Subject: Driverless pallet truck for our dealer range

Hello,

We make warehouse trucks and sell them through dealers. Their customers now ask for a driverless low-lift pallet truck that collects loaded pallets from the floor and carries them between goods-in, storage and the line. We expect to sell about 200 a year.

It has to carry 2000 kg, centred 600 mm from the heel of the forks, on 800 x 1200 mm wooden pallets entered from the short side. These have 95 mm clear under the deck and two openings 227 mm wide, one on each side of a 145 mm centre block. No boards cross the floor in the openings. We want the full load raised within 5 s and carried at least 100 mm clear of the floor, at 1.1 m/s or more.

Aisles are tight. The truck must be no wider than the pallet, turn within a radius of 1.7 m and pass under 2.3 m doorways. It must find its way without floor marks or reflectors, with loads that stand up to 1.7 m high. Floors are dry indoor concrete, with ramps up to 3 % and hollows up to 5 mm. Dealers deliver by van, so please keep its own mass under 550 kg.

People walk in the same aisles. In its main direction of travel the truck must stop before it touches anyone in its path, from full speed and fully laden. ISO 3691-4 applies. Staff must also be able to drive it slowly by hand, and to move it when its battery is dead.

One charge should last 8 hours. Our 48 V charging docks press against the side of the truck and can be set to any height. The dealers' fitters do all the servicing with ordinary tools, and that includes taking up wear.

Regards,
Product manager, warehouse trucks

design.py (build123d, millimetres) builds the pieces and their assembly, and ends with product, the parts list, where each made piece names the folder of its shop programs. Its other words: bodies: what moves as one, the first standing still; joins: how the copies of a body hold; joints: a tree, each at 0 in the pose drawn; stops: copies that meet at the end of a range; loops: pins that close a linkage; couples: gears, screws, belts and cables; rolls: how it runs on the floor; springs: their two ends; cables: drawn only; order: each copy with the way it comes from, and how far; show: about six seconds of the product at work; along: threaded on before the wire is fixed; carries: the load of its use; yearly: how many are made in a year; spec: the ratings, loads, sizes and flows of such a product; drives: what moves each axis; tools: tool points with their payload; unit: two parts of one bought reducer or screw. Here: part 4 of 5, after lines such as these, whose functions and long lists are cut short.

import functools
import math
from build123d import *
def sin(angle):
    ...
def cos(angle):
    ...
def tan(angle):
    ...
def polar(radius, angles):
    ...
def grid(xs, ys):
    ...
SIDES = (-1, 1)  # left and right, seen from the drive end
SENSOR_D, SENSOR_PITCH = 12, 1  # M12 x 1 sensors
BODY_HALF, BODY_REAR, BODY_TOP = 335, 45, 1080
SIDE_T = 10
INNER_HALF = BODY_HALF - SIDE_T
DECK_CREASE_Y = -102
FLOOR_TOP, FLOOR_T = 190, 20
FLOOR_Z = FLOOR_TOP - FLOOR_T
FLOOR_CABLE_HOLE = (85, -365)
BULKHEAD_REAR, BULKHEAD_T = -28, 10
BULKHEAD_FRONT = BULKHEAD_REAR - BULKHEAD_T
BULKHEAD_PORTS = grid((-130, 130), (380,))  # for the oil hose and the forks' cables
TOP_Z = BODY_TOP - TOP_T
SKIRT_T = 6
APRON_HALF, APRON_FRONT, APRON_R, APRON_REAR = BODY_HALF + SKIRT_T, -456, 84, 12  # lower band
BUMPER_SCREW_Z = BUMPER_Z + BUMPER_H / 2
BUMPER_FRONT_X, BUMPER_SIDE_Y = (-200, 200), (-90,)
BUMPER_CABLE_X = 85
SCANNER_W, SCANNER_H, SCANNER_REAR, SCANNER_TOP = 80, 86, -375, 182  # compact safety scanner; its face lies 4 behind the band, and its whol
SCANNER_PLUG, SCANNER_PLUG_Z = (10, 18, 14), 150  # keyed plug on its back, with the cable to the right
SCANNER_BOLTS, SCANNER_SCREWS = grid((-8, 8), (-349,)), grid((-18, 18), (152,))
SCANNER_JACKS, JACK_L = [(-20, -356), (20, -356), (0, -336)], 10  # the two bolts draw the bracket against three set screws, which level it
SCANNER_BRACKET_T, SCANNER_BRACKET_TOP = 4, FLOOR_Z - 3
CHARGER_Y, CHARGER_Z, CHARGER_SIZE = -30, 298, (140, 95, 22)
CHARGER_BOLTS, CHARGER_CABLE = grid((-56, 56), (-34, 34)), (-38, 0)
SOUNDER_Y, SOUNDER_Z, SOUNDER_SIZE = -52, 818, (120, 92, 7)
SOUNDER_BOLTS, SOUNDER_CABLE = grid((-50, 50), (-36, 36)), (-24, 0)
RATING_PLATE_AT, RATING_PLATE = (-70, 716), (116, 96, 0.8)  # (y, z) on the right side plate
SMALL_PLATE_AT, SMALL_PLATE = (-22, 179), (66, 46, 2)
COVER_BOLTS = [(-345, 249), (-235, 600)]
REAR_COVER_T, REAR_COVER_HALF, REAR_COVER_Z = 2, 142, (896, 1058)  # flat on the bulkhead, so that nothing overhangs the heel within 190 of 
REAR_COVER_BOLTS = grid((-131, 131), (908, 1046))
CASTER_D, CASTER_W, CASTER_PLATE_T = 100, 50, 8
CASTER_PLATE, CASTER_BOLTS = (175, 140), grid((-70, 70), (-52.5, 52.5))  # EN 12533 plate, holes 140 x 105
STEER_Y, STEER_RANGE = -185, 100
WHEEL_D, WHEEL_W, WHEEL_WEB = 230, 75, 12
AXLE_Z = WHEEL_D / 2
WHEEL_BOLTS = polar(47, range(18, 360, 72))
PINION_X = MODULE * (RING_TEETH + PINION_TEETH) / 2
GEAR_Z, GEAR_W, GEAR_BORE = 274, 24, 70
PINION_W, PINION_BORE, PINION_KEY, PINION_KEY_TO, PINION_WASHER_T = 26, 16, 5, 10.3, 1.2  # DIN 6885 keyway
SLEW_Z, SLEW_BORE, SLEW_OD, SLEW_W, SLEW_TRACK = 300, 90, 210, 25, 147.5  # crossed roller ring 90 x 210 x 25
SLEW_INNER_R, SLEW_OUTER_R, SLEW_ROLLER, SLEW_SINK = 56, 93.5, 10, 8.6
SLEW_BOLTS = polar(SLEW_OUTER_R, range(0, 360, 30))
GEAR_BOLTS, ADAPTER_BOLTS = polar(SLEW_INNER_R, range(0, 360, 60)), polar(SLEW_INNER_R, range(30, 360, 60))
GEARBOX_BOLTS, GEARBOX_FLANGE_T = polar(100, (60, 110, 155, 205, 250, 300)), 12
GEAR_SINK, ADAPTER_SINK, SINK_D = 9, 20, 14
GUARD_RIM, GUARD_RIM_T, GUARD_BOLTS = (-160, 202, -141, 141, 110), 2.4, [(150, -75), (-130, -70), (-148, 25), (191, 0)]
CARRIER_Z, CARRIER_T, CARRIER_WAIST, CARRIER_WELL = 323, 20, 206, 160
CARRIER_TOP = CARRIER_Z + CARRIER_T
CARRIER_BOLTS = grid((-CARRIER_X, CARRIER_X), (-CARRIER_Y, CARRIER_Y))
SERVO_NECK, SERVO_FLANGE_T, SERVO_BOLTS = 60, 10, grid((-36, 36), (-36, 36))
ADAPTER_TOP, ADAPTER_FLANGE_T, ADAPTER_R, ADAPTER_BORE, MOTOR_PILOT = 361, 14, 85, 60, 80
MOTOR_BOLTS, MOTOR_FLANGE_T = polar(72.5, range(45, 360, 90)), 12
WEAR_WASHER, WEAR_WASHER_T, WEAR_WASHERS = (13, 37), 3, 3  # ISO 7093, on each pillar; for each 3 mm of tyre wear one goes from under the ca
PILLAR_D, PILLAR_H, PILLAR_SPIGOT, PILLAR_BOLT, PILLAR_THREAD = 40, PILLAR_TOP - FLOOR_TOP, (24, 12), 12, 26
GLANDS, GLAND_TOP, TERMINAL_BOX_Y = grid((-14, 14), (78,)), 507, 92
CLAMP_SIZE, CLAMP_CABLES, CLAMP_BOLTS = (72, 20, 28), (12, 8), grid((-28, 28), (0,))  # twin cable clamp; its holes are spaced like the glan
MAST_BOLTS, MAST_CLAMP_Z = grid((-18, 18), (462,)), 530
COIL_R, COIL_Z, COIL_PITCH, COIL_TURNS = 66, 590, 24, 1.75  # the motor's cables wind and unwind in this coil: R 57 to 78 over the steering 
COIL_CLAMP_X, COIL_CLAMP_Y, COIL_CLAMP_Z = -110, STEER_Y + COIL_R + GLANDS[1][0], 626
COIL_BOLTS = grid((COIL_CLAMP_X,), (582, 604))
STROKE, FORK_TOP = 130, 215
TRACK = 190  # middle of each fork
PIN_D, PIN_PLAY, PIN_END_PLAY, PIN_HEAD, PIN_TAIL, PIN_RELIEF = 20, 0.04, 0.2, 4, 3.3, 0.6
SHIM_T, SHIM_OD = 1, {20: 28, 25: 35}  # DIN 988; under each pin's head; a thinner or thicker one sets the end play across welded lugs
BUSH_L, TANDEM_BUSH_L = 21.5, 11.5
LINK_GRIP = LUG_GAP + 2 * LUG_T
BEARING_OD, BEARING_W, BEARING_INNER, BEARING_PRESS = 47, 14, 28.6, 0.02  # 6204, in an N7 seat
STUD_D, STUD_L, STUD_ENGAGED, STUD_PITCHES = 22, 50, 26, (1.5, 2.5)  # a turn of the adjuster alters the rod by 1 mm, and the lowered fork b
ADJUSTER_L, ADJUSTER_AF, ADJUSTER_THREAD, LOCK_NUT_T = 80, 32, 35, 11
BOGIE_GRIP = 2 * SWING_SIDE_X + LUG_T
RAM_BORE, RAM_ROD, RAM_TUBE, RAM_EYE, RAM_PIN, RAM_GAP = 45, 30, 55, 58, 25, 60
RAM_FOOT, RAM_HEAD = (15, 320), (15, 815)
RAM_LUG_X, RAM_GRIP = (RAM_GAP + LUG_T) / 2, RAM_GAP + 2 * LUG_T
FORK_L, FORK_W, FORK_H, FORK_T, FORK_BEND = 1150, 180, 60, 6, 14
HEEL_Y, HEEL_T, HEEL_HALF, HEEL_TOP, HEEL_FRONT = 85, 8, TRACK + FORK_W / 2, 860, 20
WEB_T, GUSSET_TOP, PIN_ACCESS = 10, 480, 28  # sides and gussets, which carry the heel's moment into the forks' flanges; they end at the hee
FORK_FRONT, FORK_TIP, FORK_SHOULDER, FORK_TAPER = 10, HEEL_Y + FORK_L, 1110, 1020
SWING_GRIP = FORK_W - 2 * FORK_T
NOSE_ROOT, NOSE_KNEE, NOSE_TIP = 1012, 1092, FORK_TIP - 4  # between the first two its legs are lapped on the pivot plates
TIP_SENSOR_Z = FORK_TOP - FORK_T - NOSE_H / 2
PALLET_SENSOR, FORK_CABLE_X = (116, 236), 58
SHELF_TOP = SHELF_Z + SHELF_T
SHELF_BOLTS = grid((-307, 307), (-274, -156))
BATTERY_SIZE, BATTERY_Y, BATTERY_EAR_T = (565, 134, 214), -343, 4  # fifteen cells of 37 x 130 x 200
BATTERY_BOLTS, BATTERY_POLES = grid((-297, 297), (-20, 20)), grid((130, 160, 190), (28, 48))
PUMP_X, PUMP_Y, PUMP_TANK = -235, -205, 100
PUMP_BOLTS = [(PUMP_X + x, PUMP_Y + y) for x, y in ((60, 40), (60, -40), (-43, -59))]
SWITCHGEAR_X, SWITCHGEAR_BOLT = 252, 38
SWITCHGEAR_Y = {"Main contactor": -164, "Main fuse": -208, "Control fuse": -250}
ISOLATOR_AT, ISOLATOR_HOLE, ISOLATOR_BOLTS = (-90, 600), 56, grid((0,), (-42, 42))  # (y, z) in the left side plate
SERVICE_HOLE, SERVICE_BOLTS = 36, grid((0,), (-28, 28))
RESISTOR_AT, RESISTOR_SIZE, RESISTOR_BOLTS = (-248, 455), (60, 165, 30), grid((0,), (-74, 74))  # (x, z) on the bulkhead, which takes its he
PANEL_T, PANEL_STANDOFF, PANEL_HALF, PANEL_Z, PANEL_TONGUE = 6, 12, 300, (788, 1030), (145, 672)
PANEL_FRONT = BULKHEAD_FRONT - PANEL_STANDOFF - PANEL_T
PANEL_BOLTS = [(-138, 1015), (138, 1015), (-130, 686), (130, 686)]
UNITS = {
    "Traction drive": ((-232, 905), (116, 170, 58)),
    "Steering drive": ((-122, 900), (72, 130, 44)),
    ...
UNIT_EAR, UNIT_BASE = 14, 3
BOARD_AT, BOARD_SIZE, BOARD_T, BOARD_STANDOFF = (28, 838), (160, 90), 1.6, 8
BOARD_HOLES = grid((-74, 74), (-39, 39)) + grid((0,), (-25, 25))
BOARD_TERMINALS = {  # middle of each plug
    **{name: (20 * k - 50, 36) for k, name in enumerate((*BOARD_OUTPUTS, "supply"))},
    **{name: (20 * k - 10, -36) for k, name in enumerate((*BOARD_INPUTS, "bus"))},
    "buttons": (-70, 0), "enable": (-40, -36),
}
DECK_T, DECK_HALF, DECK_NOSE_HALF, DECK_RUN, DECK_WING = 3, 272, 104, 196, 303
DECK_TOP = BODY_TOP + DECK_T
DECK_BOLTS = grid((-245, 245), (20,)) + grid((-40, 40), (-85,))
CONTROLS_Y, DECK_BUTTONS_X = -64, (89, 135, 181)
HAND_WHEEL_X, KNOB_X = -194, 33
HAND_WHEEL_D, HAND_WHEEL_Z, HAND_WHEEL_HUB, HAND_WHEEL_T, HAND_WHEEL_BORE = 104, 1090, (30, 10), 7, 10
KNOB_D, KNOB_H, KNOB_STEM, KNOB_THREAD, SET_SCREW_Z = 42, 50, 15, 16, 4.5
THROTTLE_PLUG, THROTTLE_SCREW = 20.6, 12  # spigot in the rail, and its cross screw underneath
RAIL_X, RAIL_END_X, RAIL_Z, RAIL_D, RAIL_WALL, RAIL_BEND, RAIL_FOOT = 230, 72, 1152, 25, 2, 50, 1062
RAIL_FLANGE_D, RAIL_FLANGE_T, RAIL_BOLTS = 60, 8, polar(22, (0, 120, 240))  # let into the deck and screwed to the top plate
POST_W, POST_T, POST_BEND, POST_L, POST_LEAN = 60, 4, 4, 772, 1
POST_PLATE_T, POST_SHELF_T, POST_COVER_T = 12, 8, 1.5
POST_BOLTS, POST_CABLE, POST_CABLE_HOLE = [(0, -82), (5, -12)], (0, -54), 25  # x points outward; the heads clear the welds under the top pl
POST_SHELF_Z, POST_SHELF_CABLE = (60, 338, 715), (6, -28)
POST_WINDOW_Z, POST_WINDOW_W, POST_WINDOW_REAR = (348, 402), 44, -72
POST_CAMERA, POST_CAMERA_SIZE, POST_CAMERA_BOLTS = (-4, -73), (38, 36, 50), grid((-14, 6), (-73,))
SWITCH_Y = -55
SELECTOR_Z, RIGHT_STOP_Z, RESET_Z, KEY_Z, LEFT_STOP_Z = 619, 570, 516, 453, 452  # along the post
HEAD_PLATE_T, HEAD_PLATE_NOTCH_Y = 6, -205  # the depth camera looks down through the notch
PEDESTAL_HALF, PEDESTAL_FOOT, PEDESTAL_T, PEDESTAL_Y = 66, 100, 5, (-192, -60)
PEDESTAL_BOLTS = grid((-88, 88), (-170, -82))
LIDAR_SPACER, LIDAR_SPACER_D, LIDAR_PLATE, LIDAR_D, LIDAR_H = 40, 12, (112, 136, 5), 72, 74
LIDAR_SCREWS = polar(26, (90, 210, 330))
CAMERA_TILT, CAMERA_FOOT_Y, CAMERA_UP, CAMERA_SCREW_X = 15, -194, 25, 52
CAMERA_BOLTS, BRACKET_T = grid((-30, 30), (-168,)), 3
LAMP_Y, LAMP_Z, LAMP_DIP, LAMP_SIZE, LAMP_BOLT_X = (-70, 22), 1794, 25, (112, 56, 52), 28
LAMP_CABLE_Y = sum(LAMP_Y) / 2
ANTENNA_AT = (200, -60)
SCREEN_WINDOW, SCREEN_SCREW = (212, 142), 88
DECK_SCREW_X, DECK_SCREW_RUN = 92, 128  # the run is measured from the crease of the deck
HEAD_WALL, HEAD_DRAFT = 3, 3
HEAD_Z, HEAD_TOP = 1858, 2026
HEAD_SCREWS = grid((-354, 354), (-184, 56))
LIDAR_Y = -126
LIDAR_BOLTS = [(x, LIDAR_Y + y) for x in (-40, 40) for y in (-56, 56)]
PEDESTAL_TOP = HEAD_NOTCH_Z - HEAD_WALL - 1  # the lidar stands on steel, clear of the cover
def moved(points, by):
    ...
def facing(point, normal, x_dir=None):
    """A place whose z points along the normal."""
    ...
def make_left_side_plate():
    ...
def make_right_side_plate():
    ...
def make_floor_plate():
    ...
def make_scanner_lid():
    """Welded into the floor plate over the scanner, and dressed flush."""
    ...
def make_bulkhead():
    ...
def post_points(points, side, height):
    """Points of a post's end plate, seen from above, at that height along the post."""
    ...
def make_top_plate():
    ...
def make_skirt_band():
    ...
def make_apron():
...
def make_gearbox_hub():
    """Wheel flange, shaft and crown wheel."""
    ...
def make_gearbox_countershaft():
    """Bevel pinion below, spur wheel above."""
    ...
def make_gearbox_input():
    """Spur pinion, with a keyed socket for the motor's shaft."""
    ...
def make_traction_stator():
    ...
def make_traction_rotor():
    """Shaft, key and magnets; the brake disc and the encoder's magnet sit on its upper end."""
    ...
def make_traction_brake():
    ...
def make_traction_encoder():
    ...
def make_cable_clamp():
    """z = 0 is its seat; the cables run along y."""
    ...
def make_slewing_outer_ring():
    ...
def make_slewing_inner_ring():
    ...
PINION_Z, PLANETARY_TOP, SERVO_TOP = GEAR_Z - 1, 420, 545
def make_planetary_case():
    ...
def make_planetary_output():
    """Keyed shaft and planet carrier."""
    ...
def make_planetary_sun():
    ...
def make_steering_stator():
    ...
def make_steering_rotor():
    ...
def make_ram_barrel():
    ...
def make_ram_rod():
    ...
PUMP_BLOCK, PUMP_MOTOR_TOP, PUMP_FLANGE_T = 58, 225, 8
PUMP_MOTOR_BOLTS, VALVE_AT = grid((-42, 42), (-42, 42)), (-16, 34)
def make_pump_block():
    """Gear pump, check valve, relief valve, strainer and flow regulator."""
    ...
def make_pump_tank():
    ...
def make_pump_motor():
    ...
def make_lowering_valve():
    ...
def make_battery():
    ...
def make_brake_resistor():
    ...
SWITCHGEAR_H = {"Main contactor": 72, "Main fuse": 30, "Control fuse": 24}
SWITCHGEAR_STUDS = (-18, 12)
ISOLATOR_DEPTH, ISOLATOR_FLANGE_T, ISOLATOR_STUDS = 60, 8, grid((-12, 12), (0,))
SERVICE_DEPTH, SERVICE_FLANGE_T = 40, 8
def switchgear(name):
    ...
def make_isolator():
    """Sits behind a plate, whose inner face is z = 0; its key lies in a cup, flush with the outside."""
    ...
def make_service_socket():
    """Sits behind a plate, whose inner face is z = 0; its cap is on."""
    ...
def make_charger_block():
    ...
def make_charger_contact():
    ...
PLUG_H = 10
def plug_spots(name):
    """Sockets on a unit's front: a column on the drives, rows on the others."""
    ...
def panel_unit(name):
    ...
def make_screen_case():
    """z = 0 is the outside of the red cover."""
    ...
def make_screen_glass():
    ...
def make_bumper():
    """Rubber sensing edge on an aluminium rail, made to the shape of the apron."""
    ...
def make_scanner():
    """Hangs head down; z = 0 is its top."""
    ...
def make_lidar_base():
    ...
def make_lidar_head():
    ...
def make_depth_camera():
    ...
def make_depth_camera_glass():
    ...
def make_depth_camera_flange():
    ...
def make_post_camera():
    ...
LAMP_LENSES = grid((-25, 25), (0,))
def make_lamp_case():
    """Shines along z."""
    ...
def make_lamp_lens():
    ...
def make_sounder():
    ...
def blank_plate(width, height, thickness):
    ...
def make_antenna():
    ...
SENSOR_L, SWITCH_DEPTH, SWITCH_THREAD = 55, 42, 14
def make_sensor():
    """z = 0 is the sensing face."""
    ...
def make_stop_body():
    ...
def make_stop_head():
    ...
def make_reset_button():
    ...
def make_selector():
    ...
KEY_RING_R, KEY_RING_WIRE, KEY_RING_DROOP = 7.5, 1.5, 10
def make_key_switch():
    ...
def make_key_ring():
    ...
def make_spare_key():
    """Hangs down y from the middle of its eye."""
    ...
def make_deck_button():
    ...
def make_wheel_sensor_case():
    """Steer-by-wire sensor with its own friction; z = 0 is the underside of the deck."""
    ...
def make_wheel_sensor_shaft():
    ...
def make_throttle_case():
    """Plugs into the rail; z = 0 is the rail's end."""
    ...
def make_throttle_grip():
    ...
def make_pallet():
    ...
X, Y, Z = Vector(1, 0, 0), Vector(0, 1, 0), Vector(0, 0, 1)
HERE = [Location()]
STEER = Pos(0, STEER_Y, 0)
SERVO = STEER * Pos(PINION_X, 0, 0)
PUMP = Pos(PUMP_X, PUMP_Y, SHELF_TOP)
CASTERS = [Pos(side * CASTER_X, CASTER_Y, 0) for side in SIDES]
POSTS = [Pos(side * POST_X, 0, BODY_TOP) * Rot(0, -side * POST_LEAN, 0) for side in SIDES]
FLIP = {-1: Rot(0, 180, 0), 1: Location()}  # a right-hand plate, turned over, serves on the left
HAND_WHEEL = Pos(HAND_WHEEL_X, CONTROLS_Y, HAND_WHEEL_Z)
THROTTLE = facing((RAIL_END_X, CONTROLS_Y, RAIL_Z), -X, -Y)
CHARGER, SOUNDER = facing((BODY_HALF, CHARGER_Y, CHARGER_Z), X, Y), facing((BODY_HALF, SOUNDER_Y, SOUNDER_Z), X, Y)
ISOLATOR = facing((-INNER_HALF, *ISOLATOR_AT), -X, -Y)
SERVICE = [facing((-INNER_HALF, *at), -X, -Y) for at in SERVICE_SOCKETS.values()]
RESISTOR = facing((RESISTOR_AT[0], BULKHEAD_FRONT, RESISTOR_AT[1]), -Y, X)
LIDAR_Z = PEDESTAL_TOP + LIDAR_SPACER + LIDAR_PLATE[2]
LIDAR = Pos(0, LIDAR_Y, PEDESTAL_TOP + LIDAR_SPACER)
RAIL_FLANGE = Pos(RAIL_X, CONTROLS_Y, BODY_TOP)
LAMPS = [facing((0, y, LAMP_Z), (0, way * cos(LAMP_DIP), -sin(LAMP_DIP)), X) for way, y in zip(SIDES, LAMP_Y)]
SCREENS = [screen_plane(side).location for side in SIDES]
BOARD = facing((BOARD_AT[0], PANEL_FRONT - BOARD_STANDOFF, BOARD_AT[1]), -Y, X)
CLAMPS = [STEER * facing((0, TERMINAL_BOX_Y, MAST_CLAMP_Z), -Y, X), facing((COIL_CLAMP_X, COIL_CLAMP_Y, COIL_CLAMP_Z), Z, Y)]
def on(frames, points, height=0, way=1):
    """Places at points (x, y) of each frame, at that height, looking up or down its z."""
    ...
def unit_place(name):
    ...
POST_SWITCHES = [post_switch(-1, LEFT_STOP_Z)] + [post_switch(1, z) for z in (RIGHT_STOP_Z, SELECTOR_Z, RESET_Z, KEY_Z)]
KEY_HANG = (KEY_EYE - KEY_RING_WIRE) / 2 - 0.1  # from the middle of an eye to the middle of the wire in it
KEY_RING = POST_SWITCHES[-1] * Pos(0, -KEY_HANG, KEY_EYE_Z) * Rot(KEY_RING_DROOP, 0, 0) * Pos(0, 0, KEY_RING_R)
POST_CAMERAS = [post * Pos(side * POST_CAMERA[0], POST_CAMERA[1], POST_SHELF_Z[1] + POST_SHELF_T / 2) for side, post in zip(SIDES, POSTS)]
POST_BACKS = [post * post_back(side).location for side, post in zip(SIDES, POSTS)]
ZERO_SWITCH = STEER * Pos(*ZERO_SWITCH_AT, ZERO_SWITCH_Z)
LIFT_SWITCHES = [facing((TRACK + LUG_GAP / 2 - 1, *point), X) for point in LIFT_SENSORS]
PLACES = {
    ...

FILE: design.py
    "Knob": [HAND_WHEEL * Pos(KNOB_X, 0, HAND_WHEEL_HUB[1] + HAND_WHEEL_T)],
    "Deck button": on(HERE, grid(DECK_BUTTONS_X, (CONTROLS_Y,)), DECK_TOP),
    "Button nut": on(HERE, grid(DECK_BUTTONS_X, (CONTROLS_Y,)), BODY_TOP, -1),
    # portal
    "Left post": POSTS[:1],
    "Right post": POSTS[1:],
    "Post plate": [Pos(post_points([(0, 0)], side, z)[0][0], 0, BODY_TOP + z) * FLIP[side] for side in SIDES for z in (POST_PLATE_T / 2, POST_L - POST_PLATE_T / 2)],
    "Post shelf": [post * Pos(0, 0, z) * FLIP[side] for side, post in zip(SIDES, POSTS) for z in POST_SHELF_Z],
    "Post grommet": [facing((*post_points([POST_CABLE], side, z)[0], BODY_TOP + z - way * POST_PLATE_T / 2), Z * way, X)
                     for side in SIDES for way, z in zip(SIDES, (POST_PLATE_T / 2, POST_L - POST_PLATE_T / 2))],
    "Shelf grommet": [post * facing((side * POST_SHELF_CABLE[0], POST_SHELF_CABLE[1], z + POST_SHELF_T / 2), -Z, X) for side, post in zip(SIDES, POSTS) for z in POST_SHELF_Z],
    "Post cover": POST_BACKS,
    "Post camera": POST_CAMERAS,
    "Stop body": POST_SWITCHES[:2],
    "Stop head": POST_SWITCHES[:2],
    "Selector": POST_SWITCHES[2:3],
    "Reset button": POST_SWITCHES[3:4],
    "Key switch": POST_SWITCHES[4:],
    "Key ring": [KEY_RING * Rot(90, 0, 0)],
    "Spare key": [KEY_RING * Pos(0, 0, KEY_RING_R) * Rot(-KEY_RING_DROOP, 0, 0) * Pos(0, -KEY_HANG, 0)],
    "Switch nut": on(POST_SWITCHES, [(0, 0)], -POST_T, -1),
    "Lamp bracket": on(HERE, grid((0,), LAMP_Y), LAMP_Z),
    "Lamp grommet": on(HERE, [(0, LAMP_CABLE_Y)], HEAD_Z, -1),
    "Lamp case": LAMPS,
    "Lamp lens": on(LAMPS, LAMP_LENSES, LAMP_SIZE[2] / 2),
    "Depth camera": [camera_plane().location],
    "Depth camera glass": [camera_plane().location],
    "Depth camera flange": [camera_plane().location],
    "Antenna": on(HERE, [ANTENNA_AT], HEAD_Z),
    "Lidar grommet": on(HERE, [(0, LIDAR_Y)], PEDESTAL_TOP - PEDESTAL_T),
    "Lidar spacer": on(HERE, LIDAR_BOLTS, PEDESTAL_TOP),
    "Lidar plate": [LIDAR],
    "Lidar base": [LIDAR * Pos(0, 0, LIDAR_PLATE[2])],
    "Lidar head": [LIDAR * Pos(0, 0, LIDAR_PLATE[2])],
}
PLACES["Bearing outer ring"] = PLACES["Bearing inner ring"]
PIN_GRIPS = {"Chassis": LINK_GRIP, "Heel": LINK_GRIP, "Rod": LINK_GRIP, "Swing": SWING_GRIP, "Bogie": BOGIE_GRIP, "Ram": RAM_GRIP}
for name, grip in PIN_GRIPS.items():
    PLACES[f"{name} pin"] = PLACES[f"{name} shim"] = [place * Pos(0, 0, -SHIM_T) for place in PLACES[f"{name} pin"]]
    PLACES[f"{name} circlip"] = [place * Pos(0, 0, SHIM_T + grip + PIN_END_PLAY) for place in PLACES[f"{name} pin"]]

CAP, BUTTON, HEX = "ISO4762", "ISO7380", "ISO4017"
SCREWS = {  # standard, size, length, places; all are set in medium-strength threadlocker, which no join names
    "Caster screw": (CAP, 10, 25, on(CASTERS, CASTER_BOLTS, FLOOR_Z - CASTER_PLATE_T, -1)),
    "Bumper front screw": (CAP, 5, 16, [facing((x, APRON_FRONT + SKIRT_T, BUMPER_SCREW_Z), Y) for x in BUMPER_FRONT_X]),
    "Bumper side screw": (CAP, 5, 25, [facing((side * INNER_HALF, y, BUMPER_SCREW_Z), X * -side) for side in SIDES for y in BUMPER_SIDE_Y]),
    "Scanner screw": (CAP, 5, 12, [facing((x, SCANNER_REAR + SCANNER_BRACKET_T, z), Y) for x, z in SCANNER_SCREWS]),
    "Scanner bracket screw": (CAP, 5, 16, on(HERE, SCANNER_BOLTS, SCANNER_BRACKET_TOP - SCANNER_BRACKET_T, -1)),
    "Levelling screw": ("ISO4026", 5, JACK_L, on(HERE, SCANNER_JACKS, FLOOR_Z - JACK_L, -1)),
    "Charger screw": (CAP, 6, 16, on([CHARGER], CHARGER_BOLTS, 8)),
    "Sounder screw": (BUTTON, 4, 16, on([SOUNDER], SOUNDER_BOLTS, SOUNDER_SIZE[2])),
    "Slewing screw": (CAP, 8, 30, on([STEER], SLEW_BOLTS, SLEW_Z + SLEW_SINK, -1)),
    "Gear screw": (CAP, 8, 35, on([STEER], GEAR_BOLTS, GEAR_Z + GEAR_SINK, -1)),
    "Adapter screw": (CAP, 8, 30, on([STEER], ADAPTER_BOLTS, ADAPTER_TOP - ADAPTER_SINK)),
    "Gearbox screw": (CAP, 10, 30, on([STEER], GEARBOX_BOLTS, GEAR_Z - GEARBOX_FLANGE_T, -1)),
    "Motor screw": (CAP, 8, 25, on([STEER], MOTOR_BOLTS, ADAPTER_TOP + MOTOR_FLANGE_T)),
    "Servo screw": (CAP, 6, 25, on([SERVO], SERVO_BOLTS, CARRIER_TOP + SERVO_FLANGE_T)),
    "Pinion screw": (BUTTON, 5, 10, on([SERVO], [(0, 0)], PINION_Z - PINION_WASHER_T, -1)),
    "Guard screw": (BUTTON, 5, 8, on([STEER], GUARD_BOLTS, CARRIER_Z - GUARD_RIM_T, -1)),
    "Carrier bolt": (HEX, PILLAR_BOLT, 50, on([STEER], CARRIER_BOLTS, CARRIER_TOP)),
    "Mast screw": (BUTTON, 5, 10, [STEER * facing((x, TERMINAL_BOX_Y + BRACKET_T, z), Y) for x, z in MAST_BOLTS]),
    "Clamp screw": (BUTTON, 5, 12, on(CLAMPS, CLAMP_BOLTS, -BRACKET_T, -1)),
    "Cable bracket screw": (CAP, 5, 12, [facing((x, BULKHEAD_FRONT - BRACKET_T, z), -Y) for x, z in COIL_BOLTS]),
    "Wheel bolt": (HEX, 12, 25, [STEER * facing((-WHEEL_WEB, y, AXLE_Z + z), -X) for y, z in WHEEL_BOLTS]),
    "Shelf screw": (CAP, 8, 20, on(HERE, SHELF_BOLTS, SHELF_TOP)),
    "Battery screw": (CAP, 8, 12, on(PLACES["Battery"], BATTERY_BOLTS, BATTERY_EAR_T)),
    "Pump screw": (CAP, 8, 16, on(HERE, PUMP_BOLTS, SHELF_TOP + 8)),
    "Pump motor screw": (CAP, 6, 20, on([PUMP], PUMP_MOTOR_BOLTS, PUMP_BLOCK + PUMP_FLANGE_T)),
    "Switchgear screw": (CAP, 5, 12, on(HERE, switchgear_bolts(), SHELF_TOP + 4)),
    "Isolator screw": (BUTTON, 5, 16, on([ISOLATOR], ISOLATOR_BOLTS, SIDE_T)),
    "Socket screw": (BUTTON, 5, 16, on(SERVICE, SERVICE_BOLTS, SIDE_T)),
    "Resistor screw": (CAP, 5, 12, on([RESISTOR], RESISTOR_BOLTS, UNIT_BASE)),
    "Plate screw": (CAP, 6, 12, [facing((x, PANEL_FRONT, z), -Y) for x, z in PANEL_BOLTS]),
    "Unit screw": (CAP, 4, 10, [place for name in UNITS for place in on([unit_place(name)], unit_bolts(name), UNIT_BASE)]),
    "Board screw": (CAP, 3, 6, on([BOARD], BOARD_HOLES, BOARD_T)),
    "Rear cover screw": (BUTTON, 5, 10, [facing((x, BULKHEAD_REAR + REAR_COVER_T, z), Y) for x, z in REAR_COVER_BOLTS]),
    "Post screw": (CAP, 10, 25, on(HERE, [p for side in SIDES for p in post_points(POST_BOLTS, side, POST_PLATE_T / 2)], TOP_Z, -1)),
    "Head screw": (CAP, 10, 20, on(HERE, [p for side in SIDES for p in post_points(POST_BOLTS, side, POST_L - POST_PLATE_T / 2)], HEAD_Z)),
    "Post cover screw": (BUTTON, 4, 10, on(POST_BACKS, grid((0,), POST_SHELF_Z), POST_COVER_T)),
    "Post camera screw": (CAP, 4, 16, on(POST_CAMERAS, moved(POST_CAMERA_BOLTS, (-POST_CAMERA[0], -POST_CAMERA[1])), -POST_SHELF_T, -1)),
    "Lamp bracket screw": (CAP, 6, 10, on(HERE, grid((-LAMP_BOLT_X, LAMP_BOLT_X), LAMP_Y), HEAD_Z - HEAD_PLATE_T - BRACKET_T, -1)),
    "Lamp screw": (BUTTON, 6, 12, [facing((side * (LAMP_SIZE[0] / 2 + BRACKET_T), y, LAMP_Z), X * side) for y in LAMP_Y for side in SIDES]),
    "Camera bracket screw": (CAP, 5, 8, on(HERE, CAMERA_BOLTS, HEAD_Z + BRACKET_T)),
    "Camera screw": (CAP, 3, 6, on([camera_plane().location], grid((-CAMERA_SCREW_X, CAMERA_SCREW_X), (0,)), BRACKET_T)),
    "Pedestal screw": (CAP, 5, 10, on(HERE, PEDESTAL_BOLTS, HEAD_Z + PEDESTAL_T)),
    "Head cover screw": (BUTTON, 5, 8, on(HERE, HEAD_SCREWS, HEAD_Z + HEAD_WALL)),
    "Lidar screw": (CAP, 4, 12, on([LIDAR], LIDAR_SCREWS, 0, -1)),
    "Lidar plate screw": (CAP, 5, 50, on(HERE, LIDAR_BOLTS, LIDAR_Z)),
    "Cover bolt": (HEX, 6, 16, [facing((side * BODY_HALF, y, z), X * side) for side in SIDES for y, z in COVER_BOLTS]),
    "Screen screw": (BUTTON, 5, 12, on(SCREENS, grid((0,), (-SCREEN_SCREW, SCREEN_SCREW)))),
    "Deck screw": (BUTTON, 6, 12, on(HERE, DECK_BOLTS, DECK_TOP)),
    "Rail screw": (BUTTON, 6, 16, on([RAIL_FLANGE], RAIL_BOLTS, RAIL_FLANGE_T)),
    "Deck nose screw": (BUTTON, 6, 16, on([deck_slope().location], grid((-DECK_SCREW_X, DECK_SCREW_X), (-DECK_SCREW_RUN,)), DECK_T)),
    "Throttle screw": (BUTTON, 4, 10, [THROTTLE * facing((0, -RAIL_D / 2, -THROTTLE_SCREW), -Y)]),
    "Knob screw": (CAP, 6, 20, on([HAND_WHEEL], [(KNOB_X, 0)], HAND_WHEEL_HUB[1], -1)),
    "Set screw": ("ISO4026", 4, 10, [HAND_WHEEL * facing((0, -14, SET_SCREW_Z), -Y)]),
}
PLACES.update({name: spec[3] for name, spec in SCREWS.items()})


def placed(name, piece=None):
    """The copies of a piece; one that has no place listed is drawn where it stands."""
    piece = screw(*SCREWS[name][:3]) if piece is None else piece
    return [place * piece for place in PLACES.get(name, HERE)]


if __name__ == "__main__":
    link_pin, stop_pin, bush, clip, sensor = make_link_pin(), make_stop_pin(), flanged_bush(BUSH_L), circlip(PIN_D), make_sensor()
    assembly = Compound(children=[
        *placed("Floor plate", make_floor_plate()),  # Floor plate

        *placed("Bulkhead", make_bulkhead()),  # Bulkhead
        *placed("Top plate", make_top_plate()),  # Top plate
        *placed("Skirt band", make_skirt_band()),  # Skirt band
        *placed("Scanner lid", make_scanner_lid()),  # Scanner lid
        *placed("Apron", make_apron()),  # Apron
        *placed("Sill", make_sill()),  # Sill
        *placed("Slit wall", make_slit_wall()),  # Slit wall
        *placed("Strut", make_strut()),  # Strut
        *placed("Bumper", make_bumper()),  # Bumper
        *placed("Scanner bracket", make_scanner_bracket()),  # Scanner bracket
        *placed("Rear cover", make_rear_cover()),  # Rear cover
        *placed("Shelf", make_shelf()),  # Shelf
        *placed("Electrical plate", make_electrical_plate()),  # Electrical plate
        *placed("Heel", make_heel()),  # Heel
        *placed("Heel cap", make_heel_cap()),  # Heel cap
        *placed("Red cover", make_red_cover()),  # Red cover
        *placed("Deck", make_deck()),  # Deck
        *placed("Head plate", make_head_plate()),  # Head plate
        *placed("Pedestal", make_pedestal()),  # Pedestal
        *placed("Camera bracket", make_camera_bracket()),  # Camera bracket
        *placed("Head cover", make_head_cover()),  # Head cover
        *placed("Left side plate", make_left_side_plate()),  # Left side plate
        *placed("Right side plate", make_right_side_plate()),  # Right side plate
        *placed("Rocker lug", make_rocker_lug()),  # Rocker lug
        *placed("Link lug", make_link_lug()),  # Link lug
        *placed("Ram foot lug", make_ram_foot_lug()),  # Ram foot lug
        *placed("Pillar", make_pillar()),  # Pillar
        *placed("Wear washer", sleeve(*WEAR_WASHER, 0, WEAR_WASHER_T)),  # Wear washer
        *placed("Ledge", make_ledge()),  # Ledge
        *placed("Bulkhead grommet", grommet("Bulkhead grommet")),  # Bulkhead grommet
        *placed("Floor grommet", grommet("Floor grommet")),  # Floor grommet
        *placed("Caster plate", make_caster_plate()),  # Caster plate
        *placed("Caster fork", make_caster_fork()),  # Caster fork
        *placed("Caster arm", make_caster_arm()),  # Caster arm
        *placed("Caster spring", make_caster_spring()),  # Caster spring
        *placed("Caster axle", make_caster_axle()),  # Caster axle
        *placed("Caster wheel", make_caster_wheel()),  # Caster wheel
        *placed("Scanner", make_scanner()),  # Scanner
        *placed("Charger block", make_charger_block()),  # Charger block
        *placed("Charger contact", make_charger_contact()),  # Charger contact
        *placed("Sounder", make_sounder()),  # Sounder
        *placed("Rating plate", blank_plate(*RATING_PLATE)),  # Rating plate
        *placed("Small plate", blank_plate(*SMALL_PLATE)),  # Small plate
        *placed("Carrier", make_carrier()),  # Carrier
        *placed("Carrier stop", stop_pin),  # Carrier stop
        *placed("Gear stop", stop_pin),  # Gear stop
        *placed("Gear guard", make_gear_guard()),  # Gear guard
        *placed("Slewing outer ring", make_slewing_outer_ring()),  # Slewing outer ring
        *placed("Slewing inner ring", make_slewing_inner_ring()),  # Slewing inner ring
        *placed("Ring gear", make_ring_gear()),  # Ring gear
        *placed("Motor adapter", make_motor_adapter()),  # Motor adapter
        *placed("Gearbox housing", make_gearbox_housing()),  # Gearbox housing
        *placed("Gearbox hub", make_gearbox_hub()),  # Gearbox hub
        *placed("Gearbox countershaft", make_gearbox_countershaft()),  # Gearbox countershaft
        *placed("Gearbox input", make_gearbox_input()),  # Gearbox input
        *placed("Gearbox hub bearing", sleeve(*HUB_BEARING[:2], 0, HUB_BEARING[2], 1)),  # Gearbox hub bearing
        *placed("Gearbox shaft bearing", sleeve(*SHAFT_BEARING[:2], 0, SHAFT_BEARING[2], 1)),  # Gearbox shaft bearing
        *placed("Gearbox seal", make_gearbox_seal()),  # Gearbox seal
        *placed("Drive rim", make_drive_rim()),  # Drive rim
        *placed("Drive tyre", make_drive_tyre()),  # Drive tyre
        *placed("Traction stator", make_traction_stator()),  # Traction stator
        *placed("Traction rotor", make_traction_rotor()),  # Traction rotor
        *placed("Traction brake", make_traction_brake()),  # Traction brake
        *placed("Traction encoder", make_traction_encoder()),  # Traction encoder
        *placed("Planetary case", make_planetary_case()),  # Planetary case
        *placed("Planetary output", make_planetary_output()),  # Planetary output
        *placed("Planetary sun", make_planetary_sun()),  # Planetary sun
        *placed("Steering stator", make_steering_stator()),  # Steering stator
        *placed("Steering rotor", make_steering_rotor()),  # Steering rotor
        *placed("Pinion", make_pinion()),  # Pinion
        *placed("Pinion washer", sleeve(5.3, 20, 0, PINION_WASHER_T)),  # Pinion washer
        *placed("Zero switch", sensor),  # Zero switch
        *placed("Cable mast", make_cable_mast()),  # Cable mast
        *placed("Cable bracket", make_cable_bracket()),  # Cable bracket
        *placed("Cable clamp", make_cable_clamp()),  # Cable clamp
        *placed("Fork", make_fork()),  # Fork
        *placed("Fork nose", make_fork_nose()),  # Fork nose
        *placed("Pivot plate", make_pivot_plate()),  # Pivot plate
        *placed("Heel rib", make_heel_rib()),  # Heel rib
        *placed("Heel side", make_heel_side()),  # Heel side
        *placed("Heel gusset", make_heel_gusset()),  # Heel gusset
        *placed("Ram head lug", make_ram_head_lug()),  # Ram head lug
        *placed("Rocker", make_rocker()),  # Rocker
        *placed("Guide link", make_guide_link()),  # Guide link
        *placed("Lift rod", make_lift_rod()),  # Lift rod
        *placed("Rod tail", make_rod_tail()),  # Rod tail
        *placed("Rod adjuster", make_rod_adjuster()),  # Rod adjuster
        *placed("Rod nut", nut(STUD_D, LOCK_NUT_T)),  # Rod nut
        *placed("Tail nut", nut(STUD_D, LOCK_NUT_T)),  # Tail nut
        *placed("Rod cheek", make_rod_cheek()),  # Rod cheek
        *placed("Swing arm", make_swing_arm()),  # Swing arm
        *placed("Tandem plate", make_tandem_plate()),  # Tandem plate
        *placed("Roller axle", make_roller_axle()),  # Roller axle
        *placed("Roller core", make_roller_core()),  # Roller core
        *placed("Roller tyre", make_roller_tyre()),  # Roller tyre
        *placed("Roller spacer", make_roller_spacer()),  # Roller spacer
        *placed("Bearing inner ring", sleeve(PIN_D, BEARING_INNER, 0, BEARING_W)),  # Bearing inner ring
        *placed("Rocker bush", bush),  # Rocker bush
        *placed("Link bush", bush),  # Link bush
        *placed("Lever bush", bush),  # Lever bush
        *placed("Hub bush", bush),  # Hub bush
        *placed("Tandem bush", flanged_bush(TANDEM_BUSH_L)),  # Tandem bush
        *placed("Chassis pin", link_pin),  # Chassis pin
        *placed("Heel pin", link_pin),  # Heel pin
        *placed("Rod pin", link_pin),  # Rod pin
        *placed("Swing pin", make_swing_pin()),  # Swing pin
        *placed("Bogie pin", make_bogie_pin()),  # Bogie pin
        *placed("Ram pin", make_ram_pin()),  # Ram pin
        *placed("Ram barrel", make_ram_barrel()),  # Ram barrel
        *placed("Ram rod", make_ram_rod()),  # Ram rod
        *placed("Lift switch", sensor),  # Lift switch
        *placed("Fork sensor", sensor),  # Fork sensor
        *placed("Sensor nut", nut(SENSOR_D, 6)),  # Sensor nut
        *placed("Pallet", make_pallet()),  # Pallet
        *placed("Pump block", make_pump_block()),  # Pump block
        *placed("Pump tank", make_pump_tank()),  # Pump tank
        *placed("Pump motor", make_pump_motor()),  # Pump motor
        *placed("Lowering valve", make_lowering_valve()),  # Lowering valve
        *placed("Battery", make_battery()),  # Battery
        *placed("Main contactor", switchgear("Main contactor")),  # Main contactor
        *placed("Main fuse", switchgear("Main fuse")),  # Main fuse
        *placed("Control fuse", switchgear("Control fuse")),  # Control fuse
        *placed("Isolator", make_isolator()),  # Isolator
        *placed("Charging socket", make_service_socket()),  # Charging socket
        *placed("Rescue socket", make_service_socket()),  # Rescue socket
        *placed("Pack socket", make_service_socket()),  # Pack socket
        *placed("Brake resistor", make_brake_resistor()),  # Brake resistor
        *placed("Traction drive", panel_unit("Traction drive")),  # Traction drive
        *placed("Steering drive", panel_unit("Steering drive")),  # Steering drive
        *placed("Navigation computer", panel_unit("Navigation computer")),  # Navigation computer
        *placed("Safety controller", panel_unit("Safety controller")),  # Safety controller
        *placed("Converter", panel_unit("Converter")),  # Converter
        *placed("Motion controller", panel_unit("Motion controller")),  # Motion controller
        *placed("Distribution block", panel_unit("Distribution block")),  # Distribution block
        *placed("Precharge relay", panel_unit("Precharge relay")),  # Precharge relay
        *placed("Plate standoff", standoff(6, 10, PANEL_STANDOFF, 8)),  # Plate standoff
        *placed("Board standoff", standoff(3, 5.5, BOARD_STANDOFF, 6)),  # Board standoff
        *placed("IO board", make_io_board()),  # IO board
        *placed("Cover bracket", make_cover_bracket()),  # Cover bracket
        *placed("Nut strip", make_nut_strip()),  # Nut strip
        *placed("Screen case", make_screen_case()),  # Screen case
        *placed("Screen glass", make_screen_glass()),  # Screen glass
        *placed("Rail", make_rail()),  # Rail
        *placed("Rail flange", make_rail_flange()),  # Rail flange
        *placed("Throttle case", make_throttle_case()),  # Throttle case
        *placed("Throttle grip", make_throttle_grip()),  # Throttle grip
        *placed("Wheel sensor case", make_wheel_sensor_case()),  # Wheel sensor case
        *placed("Wheel sensor shaft", make_wheel_sensor_shaft()),  # Wheel sensor shaft
        *placed("Wheel sensor nut", sleeve(22, 29, 0, 6, 0.5)),  # Wheel sensor nut
        *placed("Hand wheel", make_hand_wheel()),  # Hand wheel
        *placed("Knob", make_knob()),  # Knob
        *placed("Deck button", make_deck_button()),  # Deck button
        *placed("Button nut", sleeve(16, 21, 0, 3, 0.5)),  # Button nut
        *placed("Left post", make_left_post()),  # Left post
        *placed("Right post", make_right_post()),  # Right post
        *placed("Post plate", make_post_plate()),  # Post plate
        *placed("Post shelf", make_post_shelf()),  # Post shelf
        *placed("Post grommet", grommet("Post grommet")),  # Post grommet
        *placed("Shelf grommet", grommet("Shelf grommet")),  # Shelf grommet
        *placed("Post cover", make_post_cover()),  # Post cover
        *placed("Post camera", make_post_camera()),  # Post camera
        *placed("Stop body", make_stop_body()),  # Stop body
        *placed("Stop head", make_stop_head()),  # Stop head
        *placed("Selector", make_selector()),  # Selector
        *placed("Reset button", make_reset_button()),  # Reset button
        *placed("Key switch", make_key_switch()),  # Key switch
        *placed("Key ring", make_key_ring()),  # Key ring
        *placed("Spare key", make_spare_key()),  # Spare key
        *placed("Switch nut", sleeve(22, 29, 0, 6, 0.5)),  # Switch nut
        *placed("Lamp bracket", make_lamp_bracket()),  # Lamp bracket
        *placed("Lamp grommet", grommet("Lamp grommet")),  # Lamp grommet
        *placed("Lamp case", make_lamp_case()),  # Lamp case
        *placed("Lamp lens", make_lamp_lens()),  # Lamp lens
        *placed("Depth camera", make_depth_camera()),  # Depth camera
        *placed("Depth camera glass", make_depth_camera_glass()),  # Depth camera glass
        *placed("Depth camera flange", make_depth_camera_flange()),  # Depth camera flange
        *placed("Antenna", make_antenna()),  # Antenna
        *placed("Lidar grommet", grommet("Lidar grommet")),  # Lidar grommet
        *placed("Lidar spacer", make_lidar_spacer()),  # Lidar spacer
        *placed("Lidar plate", make_lidar_plate()),  # Lidar plate
        *placed("Lidar base", make_lidar_base()),  # Lidar base
        *placed("Lidar head", make_lidar_head()),  # Lidar head
        *placed("Bearing outer ring", sleeve(BEARING_INNER + 0.1, BEARING_OD, 0, BEARING_W, 0.3)),  # Bearing outer ring
        *placed("Chassis shim", shim(PIN_D)),  # Chassis shim
        *placed("Chassis circlip", clip),  # Chassis circlip
        *placed("Heel shim", shim(PIN_D)),  # Heel shim
        *placed("Heel circlip", clip),  # Heel circlip
        *placed("Rod shim", shim(PIN_D)),  # Rod shim
        *placed("Rod circlip", clip),  # Rod circlip
        *placed("Swing shim", shim(PIN_D)),  # Swing shim
        *placed("Swing circlip", clip),  # Swing circlip
        *placed("Bogie shim", shim(PIN_D)),  # Bogie shim
        *placed("Bogie circlip", clip),  # Bogie circlip
        *placed("Ram shim", shim(RAM_PIN)),  # Ram shim
        *placed("Ram circlip", circlip(RAM_PIN)),  # Ram circlip
        *placed("Caster screw"),  # Caster screw
        *placed("Bumper front screw"),  # Bumper front screw
        *placed("Bumper side screw"),  # Bumper side screw
        *placed("Scanner screw"),  # Scanner screw
        *placed("Scanner bracket screw"),  # Scanner bracket screw
        *placed("Levelling screw"),  # Levelling screw
        *placed("Charger screw"),  # Charger screw
        *placed("Sounder screw"),  # Sounder screw
        *placed("Slewing screw"),  # Slewing screw
        *placed("Gear screw"),  # Gear screw
        *placed("Adapter screw"),  # Adapter screw
        *placed("Gearbox screw"),  # Gearbox screw
        *placed("Motor screw"),  # Motor screw
        *placed("Servo screw"),  # Servo screw
        *placed("Pinion screw"),  # Pinion screw
        *placed("Guard screw"),  # Guard screw
        *placed("Carrier bolt"),  # Carrier bolt
        *placed("Mast screw"),  # Mast screw
        *placed("Clamp screw"),  # Clamp screw
        *placed("Cable bracket screw"),  # Cable bracket screw
        *placed("Wheel bolt"),  # Wheel bolt
        *placed("Shelf screw"),  # Shelf screw
        *placed("Battery screw"),  # Battery screw
        *placed("Pump screw"),  # Pump screw
        *placed("Pump motor screw"),  # Pump motor screw
        *placed("Switchgear screw"),  # Switchgear screw
        *placed("Isolator screw"),  # Isolator screw
        *placed("Socket screw"),  # Socket screw
        *placed("Resistor screw"),  # Resistor screw
        *placed("Plate screw"),  # Plate screw
        *placed("Unit screw"),  # Unit screw
        *placed("Board screw"),  # Board screw
        *placed("Rear cover screw"),  # Rear cover screw
        *placed("Post screw"),  # Post screw
        *placed("Head screw"),  # Head screw
        *placed("Post cover screw"),  # Post cover screw
        *placed("Post camera screw"),  # Post camera screw
        *placed("Lamp bracket screw"),  # Lamp bracket screw
        *placed("Lamp screw"),  # Lamp screw
        *placed("Camera bracket screw"),  # Camera bracket screw
        *placed("Camera screw"),  # Camera screw
        *placed("Pedestal screw"),  # Pedestal screw
        *placed("Head cover screw"),  # Head cover screw
        *placed("Lidar screw"),  # Lidar screw
        *placed("Lidar plate screw"),  # Lidar plate screw
        *placed("Cover bolt"),  # Cover bolt
        *placed("Screen screw"),  # Screen screw
        *placed("Deck screw"),  # Deck screw
        *placed("Rail screw"),  # Rail screw
        *placed("Deck nose screw"),  # Deck nose screw
        *placed("Throttle screw"),  # Throttle screw
        *placed("Knob screw"),  # Knob screw
        *placed("Set screw"),  # Set screw
    ])


# ======================================================================== Cables
# Each line is a sheathed cable with all its cores. It is tied to the frame at its corners and at both ends of each loop, and those in the
# forks lie in clips; ties, clips and the slack of the loops are not drawn, and cables cross where they would lie side by side
def run(body, points, radius):
    """Points and headings of a cable that is tied along a polyline, with its corners rounded."""
    points = [Vector(p) for p in points]
    ways = [(b - a).normalized() for a, b in zip(points, points[1:])]
    marks = [(points[0], ways[0])]
    for corner, before, after in zip(points[1:], ways, ways[1:]):
        leg = radius * tan(before.get_angle(after) / 2)
        marks += [(corner - before * leg, before), (corner + after * leg, after)] if leg > 0.5 else []
    return [[body, [round(c, 1) for c in at], [round(c, 3) for c in way]] for at, way in marks + [(points[-1], ways[-1])]]


def cable(d, *points, finish="black rubber", to=None):
    """A cable on the chassis; to = (body, points) leads it on over a joint, in a free loop."""
    return {"d": d, "finish": finish, "through": run("chassis", points, BEND_RATIO * d) + (run(*to, BEND_RATIO * d) if to else [])}


def plug(name, k, lane):
    """A socket of a unit on the electrical plate, and the point before it at which its cable turns into a lane (a value of y)."""
    local = (*BOARD_TERMINALS[k], BOARD_T) if name == "IO board" else (*plug_spots(name)[k], UNITS[name][1][2] + PLUG_H)
    at = (PLACES[name][0] * Pos(local)).position
    return [at, Vector(at.X, lane, at.Z)]


def patch(d, lane, first, second, finish="black rubber"):
    return cable(d, *plug(*first, lane), *plug(*second, lane)[::-1], finish=finish)


def stud(name, k, rise):
    """A terminal of the switchgear, and a point above it."""
    at = Vector(SWITCHGEAR_X + SWITCHGEAR_STUDS[k], SWITCHGEAR_Y[name], SHELF_TOP + SWITCHGEAR_H[name] + 12)
    return [at, Vector(at.X, at.Y, rise)]


def to_isolator(k, y, z):
    """Across the truck behind the battery, over the pump, and down to a terminal of the isolator."""
    end, bend = ((ISOLATOR * Pos(*ISOLATOR_STUDS[k], -ISOLATOR_DEPTH - reach)).position for reach in (0, 30))
    return [(100, y, z), (bend.X, y, z), (bend.X, bend.Y, z), bend, end]


def battery_pole(k, rise):
    x, y = moved(BATTERY_POLES, (0, BATTERY_Y))[k]
    return [(x, y, SHELF_TOP + BATTERY_SIZE[2] + 22), (x, y, rise)]


def from_socket(name, rise, y, top):
    """From the back of a service socket, so far above its middle, and up behind the shelf at that y."""
    end, bend = from_place(PLACES[name][0] * Pos(0, rise, 0), -SERVICE_DEPTH, -SERVICE_DEPTH - 30)
    return [end, bend, (bend.X, y, bend.Z + 36), (bend.X, y, top)]


def up_post(side, slot, lane, height=None):
    """From a lane, under the top plate and up a post: to that height, or into the head."""
    dx, dy = polar(6.5, [360 * slot / 7])[0]
    at = lambda point, z: (POSTS[side > 0] * Pos(side * (point[0] + dx), point[1] + dy, z)).position
    foot = at(POST_CABLE, -36 - dy)
    points = [(foot.X - side * 45, lane, foot.Z), (foot.X, DECK_CREASE_Y - 4 - dx, foot.Z), foot, at(POST_CABLE, 20), at(POST_SHELF_CABLE, POST_SHELF_Z[0] - 13)]
    if height:
        return points + [at(POST_SHELF_CABLE, height)]
    return points + [at(POST_SHELF_CABLE, POST_SHELF_Z[2] + 11), at(POST_CABLE, POST_L - 19), at(POST_CABLE, POST_L + 36 + 6 * slot)]


def to_post(d, socket, side, slot, lane, height, back):
    """To a switch or camera in a post, whose back lies at that y."""
    way = up_post(side, slot, lane, height)
    return cable(d, *plug(*socket, lane), *way, (POSTS[side > 0] * Pos(-side * 4, back, height)).position)


def to_head(d, socket, side, slot, lane, *points):
    return cable(d, *plug(*socket, lane), *up_post(side, slot, lane), *points)


def to_forks(socket, side, slot, lane, *points):
    """Through the grommet on that side of the bulkhead, over a loop, and down the heel."""
    (x, z), dx = BULKHEAD_PORTS[1], 6 * slot
    down, port = x + dx, side * x + dx
    across = [(down, -62, z + 44), (port, -62, z + 44)] if side < 0 else []
    return cable(4, *plug(*socket, lane), (down, lane, 640), (down, -62, 600), *across, (port, -62, z), (port, -6, z), (port, -6, z + 40), to=("forks", [(port, HEEL_Y - 18, GUSSET_TOP + 60), *points]))


def along_fork(side):
    x, z = side * (TRACK - FORK_CABLE_X), FORK_TOP - FORK_T - 4
    return [(x, HEEL_Y - 18, 285), (x, -4, 250), (x, -4, z), (x, NOSE_KNEE, z), (side * TRACK, FORK_SHOULDER + 25, TIP_SENSOR_Z), (side * TRACK, NOSE_TIP - SENSOR_L, TIP_SENSOR_Z)]


def from_floor(socket, slot, lane, *points):
    """Down the right side and through the floor plate."""
    x, y = FLOOR_CABLE_HOLE[0] + 5 * slot, FLOOR_CABLE_HOLE[1]
    side, level = INNER_HALF - 22 + 4 * slot, FLOOR_TOP + 45 + 5 * slot
    return cable(6, *plug(*socket, lane), (side, lane + 20, 770), (side, -110, 700), (side, -110, level), (side, -340, level), (x, y, level), (x, y, points[0][2]), *points)


def to_motor(k, finish, *way):
    """By this way to the clamp on the bulkhead, round the coil, and down through the motor's clamp into its gland."""
    d, (x, y), steps = CLAMP_CABLES[k], GLANDS[k], round(COIL_TURNS * 8)
    held = Vector(COIL_CLAMP_X, COIL_CLAMP_Y + x, COIL_CLAMP_Z + CLAMP_SIZE[2] / 2)
    marks = run("chassis", [*way, held - X * (12 + BEND_RATIO * d), held + X * CLAMP_SIZE[1] / 2], BEND_RATIO * d)
    for step in range(1 + k, steps + 1):
        angle, z = 90 - 45 * step, COIL_Z + COIL_PITCH * (k / 2 + (steps - step) / 8)
        at, heading = (COIL_R * cos(angle), STEER_Y + COIL_R * sin(angle), z), (sin(angle), -cos(angle), -COIL_PITCH / (math.tau * COIL_R))
        marks.append(["chassis" if step <= steps / 2 else "turntable", [round(c, 1) for c in at], [round(c, 3) for c in heading]])
    marks += run("turntable", [(x, STEER_Y + y, MAST_CLAMP_Z + CLAMP_SIZE[1] / 2), (x, STEER_Y + y, GLAND_TOP)], 0)
    return {"d": d, "finish": finish, "through": marks}


def from_place(place, *heights):
    return [(place * Pos(0, 0, z)).position for z in heights]


BEND_RATIO, RED, ORANGE, BLUE, YELLOW = 3.3, "red rubber", "orange rubber", "blue rubber", "yellow rubber"
TRACTION, STEERING, COMPUTER, SAFETY, CONVERTER, MOTION, BLOCK, PRECHARGE = UNITS
SAFE = {name: (SAFETY, k) for k, name in enumerate((  # the safety controller's sockets, row by row from below
    "lift enable", "precharge", "supply", "contactor", "scanner",
    "link", "left tip", "right tip", "zero switch", "bumper",
    "brake and encoder", "encoder out", "traction off", "steering off", "steering angle",
    "left stop", "key", "reset", "right stop", "selector"))}
PUMP_STUDS = [(PUMP_X + 68, PUMP_Y + y, SHELF_TOP + 197) for y in (9, -9)]
CHARGER_LEAD, SOUNDER_LEAD = moved([CHARGER_CABLE], (CHARGER_Y, CHARGER_Z))[0], moved([SOUNDER_CABLE], (SOUNDER_Y, SOUNDER_Z))[0]
CONTACTOR_IN = stud("Main contactor", 0, 0)[0] - Z * 6
RESISTOR_LEAD = (RESISTOR * Pos(-12, RESISTOR_SIZE[1] / 2 - 18, 12)).position
HOSE_X, HOSE_Z = BULKHEAD_PORTS[0]
UNDER_DECK = BODY_TOP - 24
CABLES = [
    # 48 V
    cable(8, *battery_pole(2, 760), *stud("Main fuse", 1, 760)[::-1], finish=RED),
    cable(8, *stud("Main fuse", 0, 600), (200, -262, 690), *to_isolator(1, -266, 728), finish=RED),
    cable(8, *stud("Main contactor", 0, 630), (190, -250, 712), *to_isolator(0, -254, 739), finish=RED),
    cable(8, *stud("Main contactor", 1, 672), (60, -160, 672), *plug(BLOCK, 3, -160)[::-1], finish=RED),
    cable(8, *battery_pole(1, 772), (40, -240, 772), *plug(BLOCK, 2, -220)[::-1]),
    cable(12, *battery_pole(0, 800), (240, -290, 800), (286, -90, 740), (286, *CHARGER_LEAD), (BODY_HALF, *CHARGER_LEAD)),
    cable(8, *from_socket("Charging socket", 0, -122, 755), (-190, -300, 790), *battery_pole(4, 790)[::-1]),
    cable(8, *from_place(PLACES["Pack socket"][0] * Pos(-8, 4, 0), -SERVICE_DEPTH, -SERVICE_DEPTH - 30),
          *from_place(ISOLATOR * Pos(*ISOLATOR_STUDS[0], 0), -ISOLATOR_DEPTH - 34, -ISOLATOR_DEPTH), finish=RED),
    cable(8, *from_place(PLACES["Pack socket"][0] * Pos(8, 4, 0), -SERVICE_DEPTH, -SERVICE_DEPTH - 42), (-243, -128, 420), (-243, -128, 750), (-150, -170, 750), *plug(BLOCK, 2, -170)[::-1]),
    patch(12, -176, (BLOCK, 4), (TRACTION, 1), RED),
    patch(7, -146, (BLOCK, 5), (STEERING, 1), RED),
    cable(6, *plug(BLOCK, 0, -140), (PUMP_STUDS[0][0], -160, 730), (*PUMP_STUDS[0][:2], 730), PUMP_STUDS[0], finish=RED),
    cable(6, *plug(BLOCK, 1, -200), (*PUMP_STUDS[1][:2], 716), PUMP_STUDS[1]),
    cable(4, CONTACTOR_IN - X * 6, CONTACTOR_IN - X * 30, (204, SWITCHGEAR_Y["Control fuse"], CONTACTOR_IN.Z), *stud("Control fuse", 0, CONTACTOR_IN.Z)[::-1], finish=RED),
    cable(4, *stud("Control fuse", 1, 600), (288, -185, 700), *plug(CONVERTER, 1, -150)[::-1], finish=RED),
    patch(4, -130, (BLOCK, 6), (CONVERTER, 0)),
    cable(4, *stud("Control fuse", 1, 610), (200, -200, 700), *plug(PRECHARGE, 0, -160)[::-1], finish=RED),
    patch(4, -136, (PRECHARGE, 1), (BLOCK, 7), RED),
    # motors
    to_motor(0, ORANGE, *plug(TRACTION, 0, -168), (-165, -168, 790), (-146, -168, 760), (-146, -160, 700)),
    cable(8, *from_socket("Rescue socket", 8, -133, 775), (-140, -200, 790), *plug(*SAFE["brake and encoder"], -200)[::-1]),
    to_motor(1, "black rubber", *from_place(PLACES["Rescue socket"][0] * Pos(0, -8, 0), -SERVICE_DEPTH, -175)),
    cable(8, *plug(TRACTION, 6, -155), (RESISTOR_LEAD.X, -155, 880), (RESISTOR_LEAD.X, -150, 750), (RESISTOR_LEAD.X, RESISTOR_LEAD.Y, 740), RESISTOR_LEAD, finish=ORANGE),
    cable(8, *plug(STEERING, 0, -160), (PINION_X, -175, 810), (PINION_X, STEER_Y, 740), (PINION_X, STEER_Y, SERVO_TOP + 10), finish=ORANGE),
    cable(4, *plug(*SAFE["zero switch"], -172), (120, -140, 660), (100, -52, 600), (100, -52, 440), (-60, -52, 440), (-108, -100, 440), (-113, STEER_Y, 440), *from_place(ZERO_SWITCH, SENSOR_L)),
    # 24 V, CAN and Ethernet
    patch(5, -146, (CONVERTER, 3), (COMPUTER, 4), BLUE),
    patch(5, -147, (CONVERTER, 4), SAFE["supply"], BLUE),
    patch(4, -208, (CONVERTER, 6), (TRACTION, 5), BLUE),
    patch(4, -213, (CONVERTER, 7), (STEERING, 6), BLUE),
    patch(5, -140, (CONVERTER, 2), (MOTION, 3), BLUE),
    patch(5, -128, (CONVERTER, 5), ("IO board", "supply"), BLUE),
    patch(5, -152, (MOTION, 4), (STEERING, 3)),
    patch(5, -146, (STEERING, 4), (TRACTION, 3)),
    patch(5, -126, (MOTION, 0), ("IO board", "bus")),
    cable(5, *plug(MOTION, 2, -200), *battery_pole(3, 760)[::-1]),
    patch(5, -168, (MOTION, 5), (COMPUTER, 2)),
    patch(5, -162, (MOTION, 7), SAFE["link"]),
    *[cable(6, *plug(COMPUTER, socket, -175), *from_place(screen, -75, -34)) for socket, screen in zip((0, 3), SCREENS)],
    # stop circuit
    cable(4, *plug(*SAFE["contactor"], -152), (245, -135, 700), (245, -120, 540), (245, SWITCHGEAR_Y["Main contactor"] + 17, 540), finish=YELLOW),
    patch(4, -146, SAFE["precharge"], (PRECHARGE, 2), YELLOW),
    patch(4, -156, SAFE["lift enable"], ("IO board", "enable"), YELLOW),
    patch(4, -190, SAFE["traction off"], (TRACTION, 4), YELLOW),
    patch(4, -184, SAFE["steering off"], (STEERING, 5), YELLOW),
    patch(5, -196, SAFE["encoder out"], (TRACTION, 2)),
    patch(5, -178, SAFE["steering angle"], (STEERING, 2)),
    from_floor(SAFE["scanner"], -1, -158, (SCANNER_W / 2, FLOOR_CABLE_HOLE[1], SCANNER_PLUG_Z)),
    from_floor(SAFE["bumper"], 1, -150, (BUMPER_CABLE_X, APRON_FRONT + 20, BUMPER_SCREW_Z), (BUMPER_CABLE_X, APRON_FRONT, BUMPER_SCREW_Z)),
    to_post(4, SAFE["left stop"], -1, 1, -160, LEFT_STOP_Z, SWITCH_Y + 10),
    to_post(4, (CONVERTER, 9), 1, 0, -142, KEY_Z, SWITCH_Y + 10),
    patch(4, -141, (CONVERTER, 8), SAFE["key"], YELLOW),
    *[to_post(4, SAFE[name], 1, slot, -142 - 5 * slot, height, SWITCH_Y + 10)
      for slot, (name, height) in enumerate({"reset": RESET_Z, "right stop": RIGHT_STOP_Z, "selector": SELECTOR_Z}.items(), 1)],
    # portal and head
    *[to_post(5, (COMPUTER, socket), side, 4, -148, POST_WINDOW_Z[0] + 25, POST_CAMERA[1] + POST_CAMERA_SIZE[1] / 2) for side, socket in ((-1, 5), (1, 7))],
    to_head(5, (COMPUTER, 8), 1, 5, -154, (0, -20, 1925), (0, LIDAR_Y, 1925), (0, LIDAR_Y, LIDAR_Z)),

    to_head(3, (COMPUTER, 1), 1, 6, -166, (*ANTENNA_AT, 1930), (*ANTENNA_AT, HEAD_Z + 45)),
    to_head(5, (COMPUTER, 6), -1, 0, -154, (-25, -25, 1895), *from_place(camera_plane().location * Pos(0, 2, 0), -45, 0)),
    *[to_head(4, ("IO board", socket), -1, slot, -140 - slot, (0, corner.Y, 1885 + 6 * slot), corner, back)
      for socket, slot, lamp in zip(("front lamp", "rear lamp"), (2, 3), LAMPS) for corner, back in [from_place(lamp, -LAMP_SIZE[2] / 2 - 16, -LAMP_SIZE[2] / 2)]],
    # deck
    cable(5, *plug("IO board", "buttons", -136), (DECK_BUTTONS_X[0] - 6, -136, UNDER_DECK), (DECK_BUTTONS_X[0], CONTROLS_Y - 7, UNDER_DECK)),
    *[cable(4, (a + 7, CONTROLS_Y, UNDER_DECK), (b - 7, CONTROLS_Y, UNDER_DECK)) for a, b in zip(DECK_BUTTONS_X, DECK_BUTTONS_X[1:])],
    cable(4, *plug(MOTION, 1, -165), (-150, -165, 1000), (HAND_WHEEL_X, -125, UNDER_DECK), (HAND_WHEEL_X, CONTROLS_Y - 19, UNDER_DECK)),
    cable(4, *plug(MOTION, 6, -158), (140, -158, 1000), (RAIL_X - 20, -125, 1040), (RAIL_X, CONTROLS_Y, 1040), (RAIL_X, CONTROLS_Y, RAIL_Z - 26),
          (RAIL_X - 26, CONTROLS_Y, RAIL_Z), (RAIL_END_X + 25, CONTROLS_Y, RAIL_Z)),
    # lift and forks
    cable(4, *plug("IO board", "sounder", -120), (130, -120, 800), (308, -120, 800), (308, *SOUNDER_LEAD), (BODY_HALF, *SOUNDER_LEAD)),
    cable(4, *plug("IO board", "pump", -205), (-120, PUMP_Y, 650), (PUMP_X + 82, PUMP_Y, 650)),
    cable(4, *plug("IO board", "valve", -230), (PUMP_X + 112, PUMP_Y - 25, 640), (PUMP_X + 112, PUMP_Y - 16, SHELF_TOP + 34), (PUMP_X + 92, PUMP_Y - 16, SHELF_TOP + 34)),
    *[cable(4, *plug("IO board", socket, lane), (292, lane, place.position.Z), *from_place(place, SENSOR_L + 18, SENSOR_L))
       for socket, lane, place in zip(("lowered", "raised"), (-142, -136), LIFT_SWITCHES)],
    to_forks(SAFE["left tip"], -1, -1.5, -146, *along_fork(-1)),
    to_forks(SAFE["right tip"], 1, 0, -152, *along_fork(1)),
    to_forks(("IO board", "pallet"), 1, 1, -134, (PALLET_SENSOR[0], HEEL_Y - 18, 300), (PALLET_SENSOR[0], 8, 275), (PALLET_SENSOR[0], 8, PALLET_SENSOR[1]), (PALLET_SENSOR[0], HEEL_Y - SENSOR_L, PALLET_SENSOR[1])),
    # thermoplastic oil hose DN6, 250 bar, with G3/8 ends
    cable(12, (PUMP_X + 72, PUMP_Y + 18, SHELF_TOP + 34), (-112, PUMP_Y + 18, SHELF_TOP + 34), (HOSE_X, -80, SHELF_TOP + 34), (HOSE_X, -85, HOSE_Z), (HOSE_X, BULKHEAD_REAR + 3, HOSE_Z),
          to=("barrel", [(-70, RAM_FOOT[0], HOSE_Z), (-60, RAM_FOOT[0], HOSE_Z)])),
]


# ======================================================================== Product
def all_of(*names):
    return [f"{name}-{k + 1}" for name in names for k in range(len(PLACES.get(name, HERE)))]
